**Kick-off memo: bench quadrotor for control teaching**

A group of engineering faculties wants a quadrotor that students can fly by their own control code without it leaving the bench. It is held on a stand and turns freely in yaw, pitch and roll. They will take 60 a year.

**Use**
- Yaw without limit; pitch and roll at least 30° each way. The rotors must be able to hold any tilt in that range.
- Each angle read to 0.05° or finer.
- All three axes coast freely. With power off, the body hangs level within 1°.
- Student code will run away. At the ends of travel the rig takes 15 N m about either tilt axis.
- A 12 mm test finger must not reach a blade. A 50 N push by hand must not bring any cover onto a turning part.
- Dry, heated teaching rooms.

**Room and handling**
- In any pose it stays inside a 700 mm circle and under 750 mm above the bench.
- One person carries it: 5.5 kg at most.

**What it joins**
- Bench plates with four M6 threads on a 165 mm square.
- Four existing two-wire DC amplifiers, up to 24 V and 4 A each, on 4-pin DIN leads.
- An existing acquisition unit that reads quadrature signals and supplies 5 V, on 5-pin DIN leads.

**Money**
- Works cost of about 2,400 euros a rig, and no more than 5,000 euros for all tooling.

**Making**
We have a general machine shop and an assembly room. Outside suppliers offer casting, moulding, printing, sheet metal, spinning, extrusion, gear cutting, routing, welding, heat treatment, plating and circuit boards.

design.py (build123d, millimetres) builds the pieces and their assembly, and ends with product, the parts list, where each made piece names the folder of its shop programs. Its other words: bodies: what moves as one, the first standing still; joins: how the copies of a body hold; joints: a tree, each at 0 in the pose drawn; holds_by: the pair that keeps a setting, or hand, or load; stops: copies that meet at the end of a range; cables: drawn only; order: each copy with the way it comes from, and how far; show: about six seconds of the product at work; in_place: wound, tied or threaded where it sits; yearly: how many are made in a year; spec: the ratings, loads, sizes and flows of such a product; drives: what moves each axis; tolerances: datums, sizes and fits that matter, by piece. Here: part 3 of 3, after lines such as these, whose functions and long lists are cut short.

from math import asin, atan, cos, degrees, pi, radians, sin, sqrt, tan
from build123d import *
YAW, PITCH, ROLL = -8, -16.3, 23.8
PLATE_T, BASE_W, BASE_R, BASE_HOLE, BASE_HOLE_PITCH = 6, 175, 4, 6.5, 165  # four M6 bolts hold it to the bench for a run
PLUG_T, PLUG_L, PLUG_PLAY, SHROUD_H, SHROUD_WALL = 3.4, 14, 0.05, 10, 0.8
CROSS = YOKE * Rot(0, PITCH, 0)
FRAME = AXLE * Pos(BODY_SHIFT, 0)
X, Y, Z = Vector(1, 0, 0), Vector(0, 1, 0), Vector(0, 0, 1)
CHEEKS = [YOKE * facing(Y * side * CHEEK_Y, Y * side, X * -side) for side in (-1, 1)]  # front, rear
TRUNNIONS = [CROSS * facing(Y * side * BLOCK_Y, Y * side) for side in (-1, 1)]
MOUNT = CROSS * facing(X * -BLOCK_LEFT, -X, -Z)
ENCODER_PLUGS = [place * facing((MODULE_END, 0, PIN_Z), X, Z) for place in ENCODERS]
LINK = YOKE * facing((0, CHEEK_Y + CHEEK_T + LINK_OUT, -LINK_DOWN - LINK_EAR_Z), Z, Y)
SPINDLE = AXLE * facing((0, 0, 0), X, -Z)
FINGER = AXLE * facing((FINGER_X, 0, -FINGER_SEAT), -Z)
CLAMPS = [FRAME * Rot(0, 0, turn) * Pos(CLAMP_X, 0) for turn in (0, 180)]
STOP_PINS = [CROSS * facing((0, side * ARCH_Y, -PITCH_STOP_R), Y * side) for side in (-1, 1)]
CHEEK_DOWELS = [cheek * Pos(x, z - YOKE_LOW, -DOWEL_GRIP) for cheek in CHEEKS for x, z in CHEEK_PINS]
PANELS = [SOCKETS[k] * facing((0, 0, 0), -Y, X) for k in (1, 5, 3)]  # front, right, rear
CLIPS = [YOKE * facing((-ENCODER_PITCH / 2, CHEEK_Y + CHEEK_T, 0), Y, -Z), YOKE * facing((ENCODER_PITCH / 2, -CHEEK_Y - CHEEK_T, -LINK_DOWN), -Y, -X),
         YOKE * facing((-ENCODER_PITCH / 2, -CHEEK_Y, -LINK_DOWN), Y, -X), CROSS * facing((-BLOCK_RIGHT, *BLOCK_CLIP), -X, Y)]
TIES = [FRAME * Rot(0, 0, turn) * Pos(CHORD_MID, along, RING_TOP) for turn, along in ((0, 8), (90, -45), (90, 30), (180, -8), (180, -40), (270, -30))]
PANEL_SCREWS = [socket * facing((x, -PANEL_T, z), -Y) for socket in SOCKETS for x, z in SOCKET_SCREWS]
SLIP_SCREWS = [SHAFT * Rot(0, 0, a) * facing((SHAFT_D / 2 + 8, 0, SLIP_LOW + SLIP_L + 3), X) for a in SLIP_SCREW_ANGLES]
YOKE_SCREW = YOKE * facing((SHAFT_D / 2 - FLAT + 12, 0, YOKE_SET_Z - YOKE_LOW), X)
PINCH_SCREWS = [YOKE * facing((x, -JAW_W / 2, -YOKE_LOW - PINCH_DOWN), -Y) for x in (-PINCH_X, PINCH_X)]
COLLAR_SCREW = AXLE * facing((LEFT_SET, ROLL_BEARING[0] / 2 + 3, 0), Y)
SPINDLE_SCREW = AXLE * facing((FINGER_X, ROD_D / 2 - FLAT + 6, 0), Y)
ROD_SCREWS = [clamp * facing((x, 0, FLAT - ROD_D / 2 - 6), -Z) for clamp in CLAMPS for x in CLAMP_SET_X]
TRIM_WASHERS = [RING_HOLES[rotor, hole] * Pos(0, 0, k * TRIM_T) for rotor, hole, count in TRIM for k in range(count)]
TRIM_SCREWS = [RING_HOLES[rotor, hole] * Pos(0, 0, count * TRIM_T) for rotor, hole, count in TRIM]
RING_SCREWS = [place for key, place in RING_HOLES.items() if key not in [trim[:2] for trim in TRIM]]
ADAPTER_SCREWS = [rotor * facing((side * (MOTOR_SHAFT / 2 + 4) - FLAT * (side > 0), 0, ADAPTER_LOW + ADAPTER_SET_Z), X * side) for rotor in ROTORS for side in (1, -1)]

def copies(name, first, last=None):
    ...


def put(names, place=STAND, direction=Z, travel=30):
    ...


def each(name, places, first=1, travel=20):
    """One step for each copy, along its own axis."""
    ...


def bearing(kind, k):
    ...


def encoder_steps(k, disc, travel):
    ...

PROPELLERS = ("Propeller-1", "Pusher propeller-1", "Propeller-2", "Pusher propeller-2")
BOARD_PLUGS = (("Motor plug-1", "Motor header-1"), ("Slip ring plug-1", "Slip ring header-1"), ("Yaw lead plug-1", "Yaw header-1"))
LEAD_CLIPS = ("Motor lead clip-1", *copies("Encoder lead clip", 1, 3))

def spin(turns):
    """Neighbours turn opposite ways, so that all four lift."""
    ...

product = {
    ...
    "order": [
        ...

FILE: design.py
        {"group": "board", "steps": [
            put(["Connector board-1"]),
            *(put([f"{kind} socket-{k}", f"{kind} socket contacts-{k}"]) for kind, count in (("Motor", 4), ("Encoder", 3)) for k in range(1, count + 1)),
            put([*(header for _, header in BOARD_PLUGS), "Lamp-1"]),
            *each("Socket panel", PANELS[:2]), *each("Rear panel", PANELS[2:]), *each("Panel screw", PANEL_SCREWS)]},
        {"group": "housing", "steps": [put(["Bearing housing-1"]), put(["Foot bearing outer-1", "Foot bearing inner-1"], direction=-Z), put(["Foot circlip-1"], direction=-Z)]},
        {"group": "top", "steps": [put(["Top plate-1"]), put(["Top bearing outer-1", "Top bearing inner-1"]), put(["Wire bush-1"])]},

        {"group": "tower", "steps": [
            put(["Middle plate-1"]), put(["@housing"], direction=-Z), put(copies("Pedestal screw", 17, 20)),
            put(["Slip ring stay-1"]), put(["Pedestal screw-21"], direction=-Z), put(["Slip ring stator-1", "Slip ring rotor-1"]),
            put(["Yaw shaft-1"], travel=190), put(["Nut spacer-1"], direction=-Z), put(["Shaft nut-1"], direction=-Z), *each("Slip ring screw", SLIP_SCREWS), put(["Stay screw-1"]),
            put(copies("Upper post", 1, 4), travel=100), put(copies("Pedestal screw", 9, 12), direction=-Z), put(["@top"], travel=115), put(copies("Pedestal screw", 13, 16)),
            *encoder_steps(1, "Encoder disc-1", 25), put(["Encoder plug-1"], ENCODER_PLUGS[0])]},
        {"group": "spindle", "steps": [
            put(["Roll spindle-1"]), put(["Frame rod-1"], SPINDLE, travel=160), put(["Spindle screw-1"], SPINDLE_SCREW), put(["Roll stop pad-1"], FINGER), put(["Roll stop screw-1"], FINGER, travel=40)]},
        {"group": "cross", "steps": [
            put(["Cross block-1"]), put(["Front trunnion-1"], TRUNNIONS[0]), put(["Rear trunnion-1"], TRUNNIONS[1]), *each("Stop pin", STOP_PINS), *each("Stop pad", STOP_PINS),
            put([LEAD_CLIPS[3]], CLIPS[3]), put(["Clip screw-4"], CLIPS[3]),
            put(bearing("Roll", 1), MOUNT, travel=40), put(["Bearing sleeve-1"], MOUNT), put(bearing("Roll", 2), MOUNT), put(["Wave washer-1"], MOUNT),
            put(["@spindle"], CROSS, X, 160), put(["Rod collar-1"], MOUNT, travel=120), put(["Collar screw-1"], COLLAR_SCREW),
            put(["Encoder mount-1"], MOUNT, travel=120), put(copies("Mount screw", 1, 4), MOUNT), *encoder_steps(3, "Roll encoder disc-1", 105),
            *(put([f"Rod clamp-{k}"], place, X, 35) for k, place in enumerate(CLAMPS, 1)), *each("Rod set screw", ROD_SCREWS)]},
        {"group": "front cheek", "steps": [put(["Yoke cheek-1"]), put(bearing("Tilt", 1), CHEEKS[0], -Z), put([LEAD_CLIPS[2]], CLIPS[2]), put(["Clip screw-3"], CLIPS[2])]},
        {"group": "rear cheek", "steps": [put(["Yoke cheek-2"]), put(bearing("Tilt", 2), CHEEKS[1], -Z)]},
        {"group": "gimbal", "steps": [
            put(["Yoke base-1"]), *each("Cheek dowel", CHEEK_DOWELS), put(["@rear cheek"], CHEEKS[1]), put(copies("Cheek screw", 3, 4), CHEEKS[1]),
            put(["@cross"], CHEEKS[0], travel=80), put(["Tilt shim-1"], CHEEKS[0]), put(["@front cheek"], CHEEKS[0]), put(copies("Cheek screw", 1, 2), CHEEKS[0]), *encoder_steps(2, "Encoder disc-2", 25),
            put(["Harness socket-1"], CHEEKS[1]), put(copies("Harness socket screw", 1, 2), CHEEKS[1])]},
        *({"group": f"motor {k}", "steps": [
            put([f"Motor {part}-{k}" for part in ("case", "end bell", "brush block", "armature")]), put([f"Propeller adapter-{k}"], FRAME),
            *each("Adapter screw", ADAPTER_SCREWS[2 * k - 2:2 * k], 2 * k - 1)]} for k in (1, 2, 3, 4)),
        {"group": "body", "steps": [
            put(["Frame plate-1"]), put(copies("Lower guard", 1, 4), FRAME), put(copies("Cage spacer", 1, 16), FRAME), put(copies("Lower cage screw", 1, 16), FRAME, -Z),
            *(put([f"@motor {k}"], FRAME, -Z, 40) for k in (1, 2, 3, 4)), put(copies("Motor screw", 1, 16), FRAME),
            put(["Lower ring-1"], FRAME, -Z), put(copies("Ring screw", 1, len(RING_SCREWS)), FRAME, -Z)]},
        put(["@base"]), put(copies("Board spacer", 1, 6)), put(["@board"], travel=110), put(copies("Board screw", 1, 6)),
        put(["@tower"], travel=100), put(copies("Pedestal screw", 5, 8)),
        # The slip ring's leads pass the slots and flutes bare, and their contacts go into the plugs afterwards; only the plugs are listed
        *({"put": [plug], "path": [[0, 0, SHROUD_H + 1], [-60, 0, 0]]} for plug, _ in BOARD_PLUGS),
        {"put": ["Shaft tie-1"], "in_place": "tied"},
        put(["@gimbal"], travel=40), put(["Yoke set screw-1"], YOKE_SCREW), *each("Pinch screw", PINCH_SCREWS, travel=25), *each("Encoder plug", ENCODER_PLUGS[1:], 2, 15),
        put(["@body"], FRAME, travel=120), put(copies("Clamp screw", 1, 8), FRAME),
        put(list(PROPELLERS), FRAME), put(copies("Propeller screw", 1, 4), FRAME),
        put(copies("Upper guard", 1, 4), FRAME), put(copies("Upper cage screw", 1, 16), FRAME),
        put(["Harness plug-1"], LINK, travel=15), *(put([name], CLIPS[k], travel=10) for k in (0, 1) for name in (LEAD_CLIPS[k], f"Clip screw-{k + 1}")),
        {"put": copies("Cable tie", 1, len(TIES)), "in_place": "tied"},
        # Last, the wired body is trimmed to hang level: balance washers go under the ring screws of the side that rises
        *each("Trim washer", TRIM_WASHERS), *each("Trim screw", TRIM_SCREWS),
    ],
    "show": [
        {"move": {"pitch": -PITCH, "roll": -ROLL, **spin(3)}, "seconds": 1.2},
        {"move": {"pitch": 30 - PITCH, **spin(6)}, "seconds": 1},
        {"move": {"pitch": -PITCH, "roll": -30 - ROLL, **spin(9)}, "seconds": 1},
        {"move": {"yaw": 180, "roll": -ROLL, **spin(13)}, "seconds": 1.5},
        {"move": {"yaw": 360, "pitch": 0, "roll": 0, **spin(17)}, "seconds": 1.5},
    ],
    "spec": {"grams": 4920, "volts": 24, "mates": [["Base plate-1", f"holes {BASE_HOLE_PITCH}"]], "loads": [{"joint": name, "newton_metres": 15} for name in ("pitch", "roll")]},
}
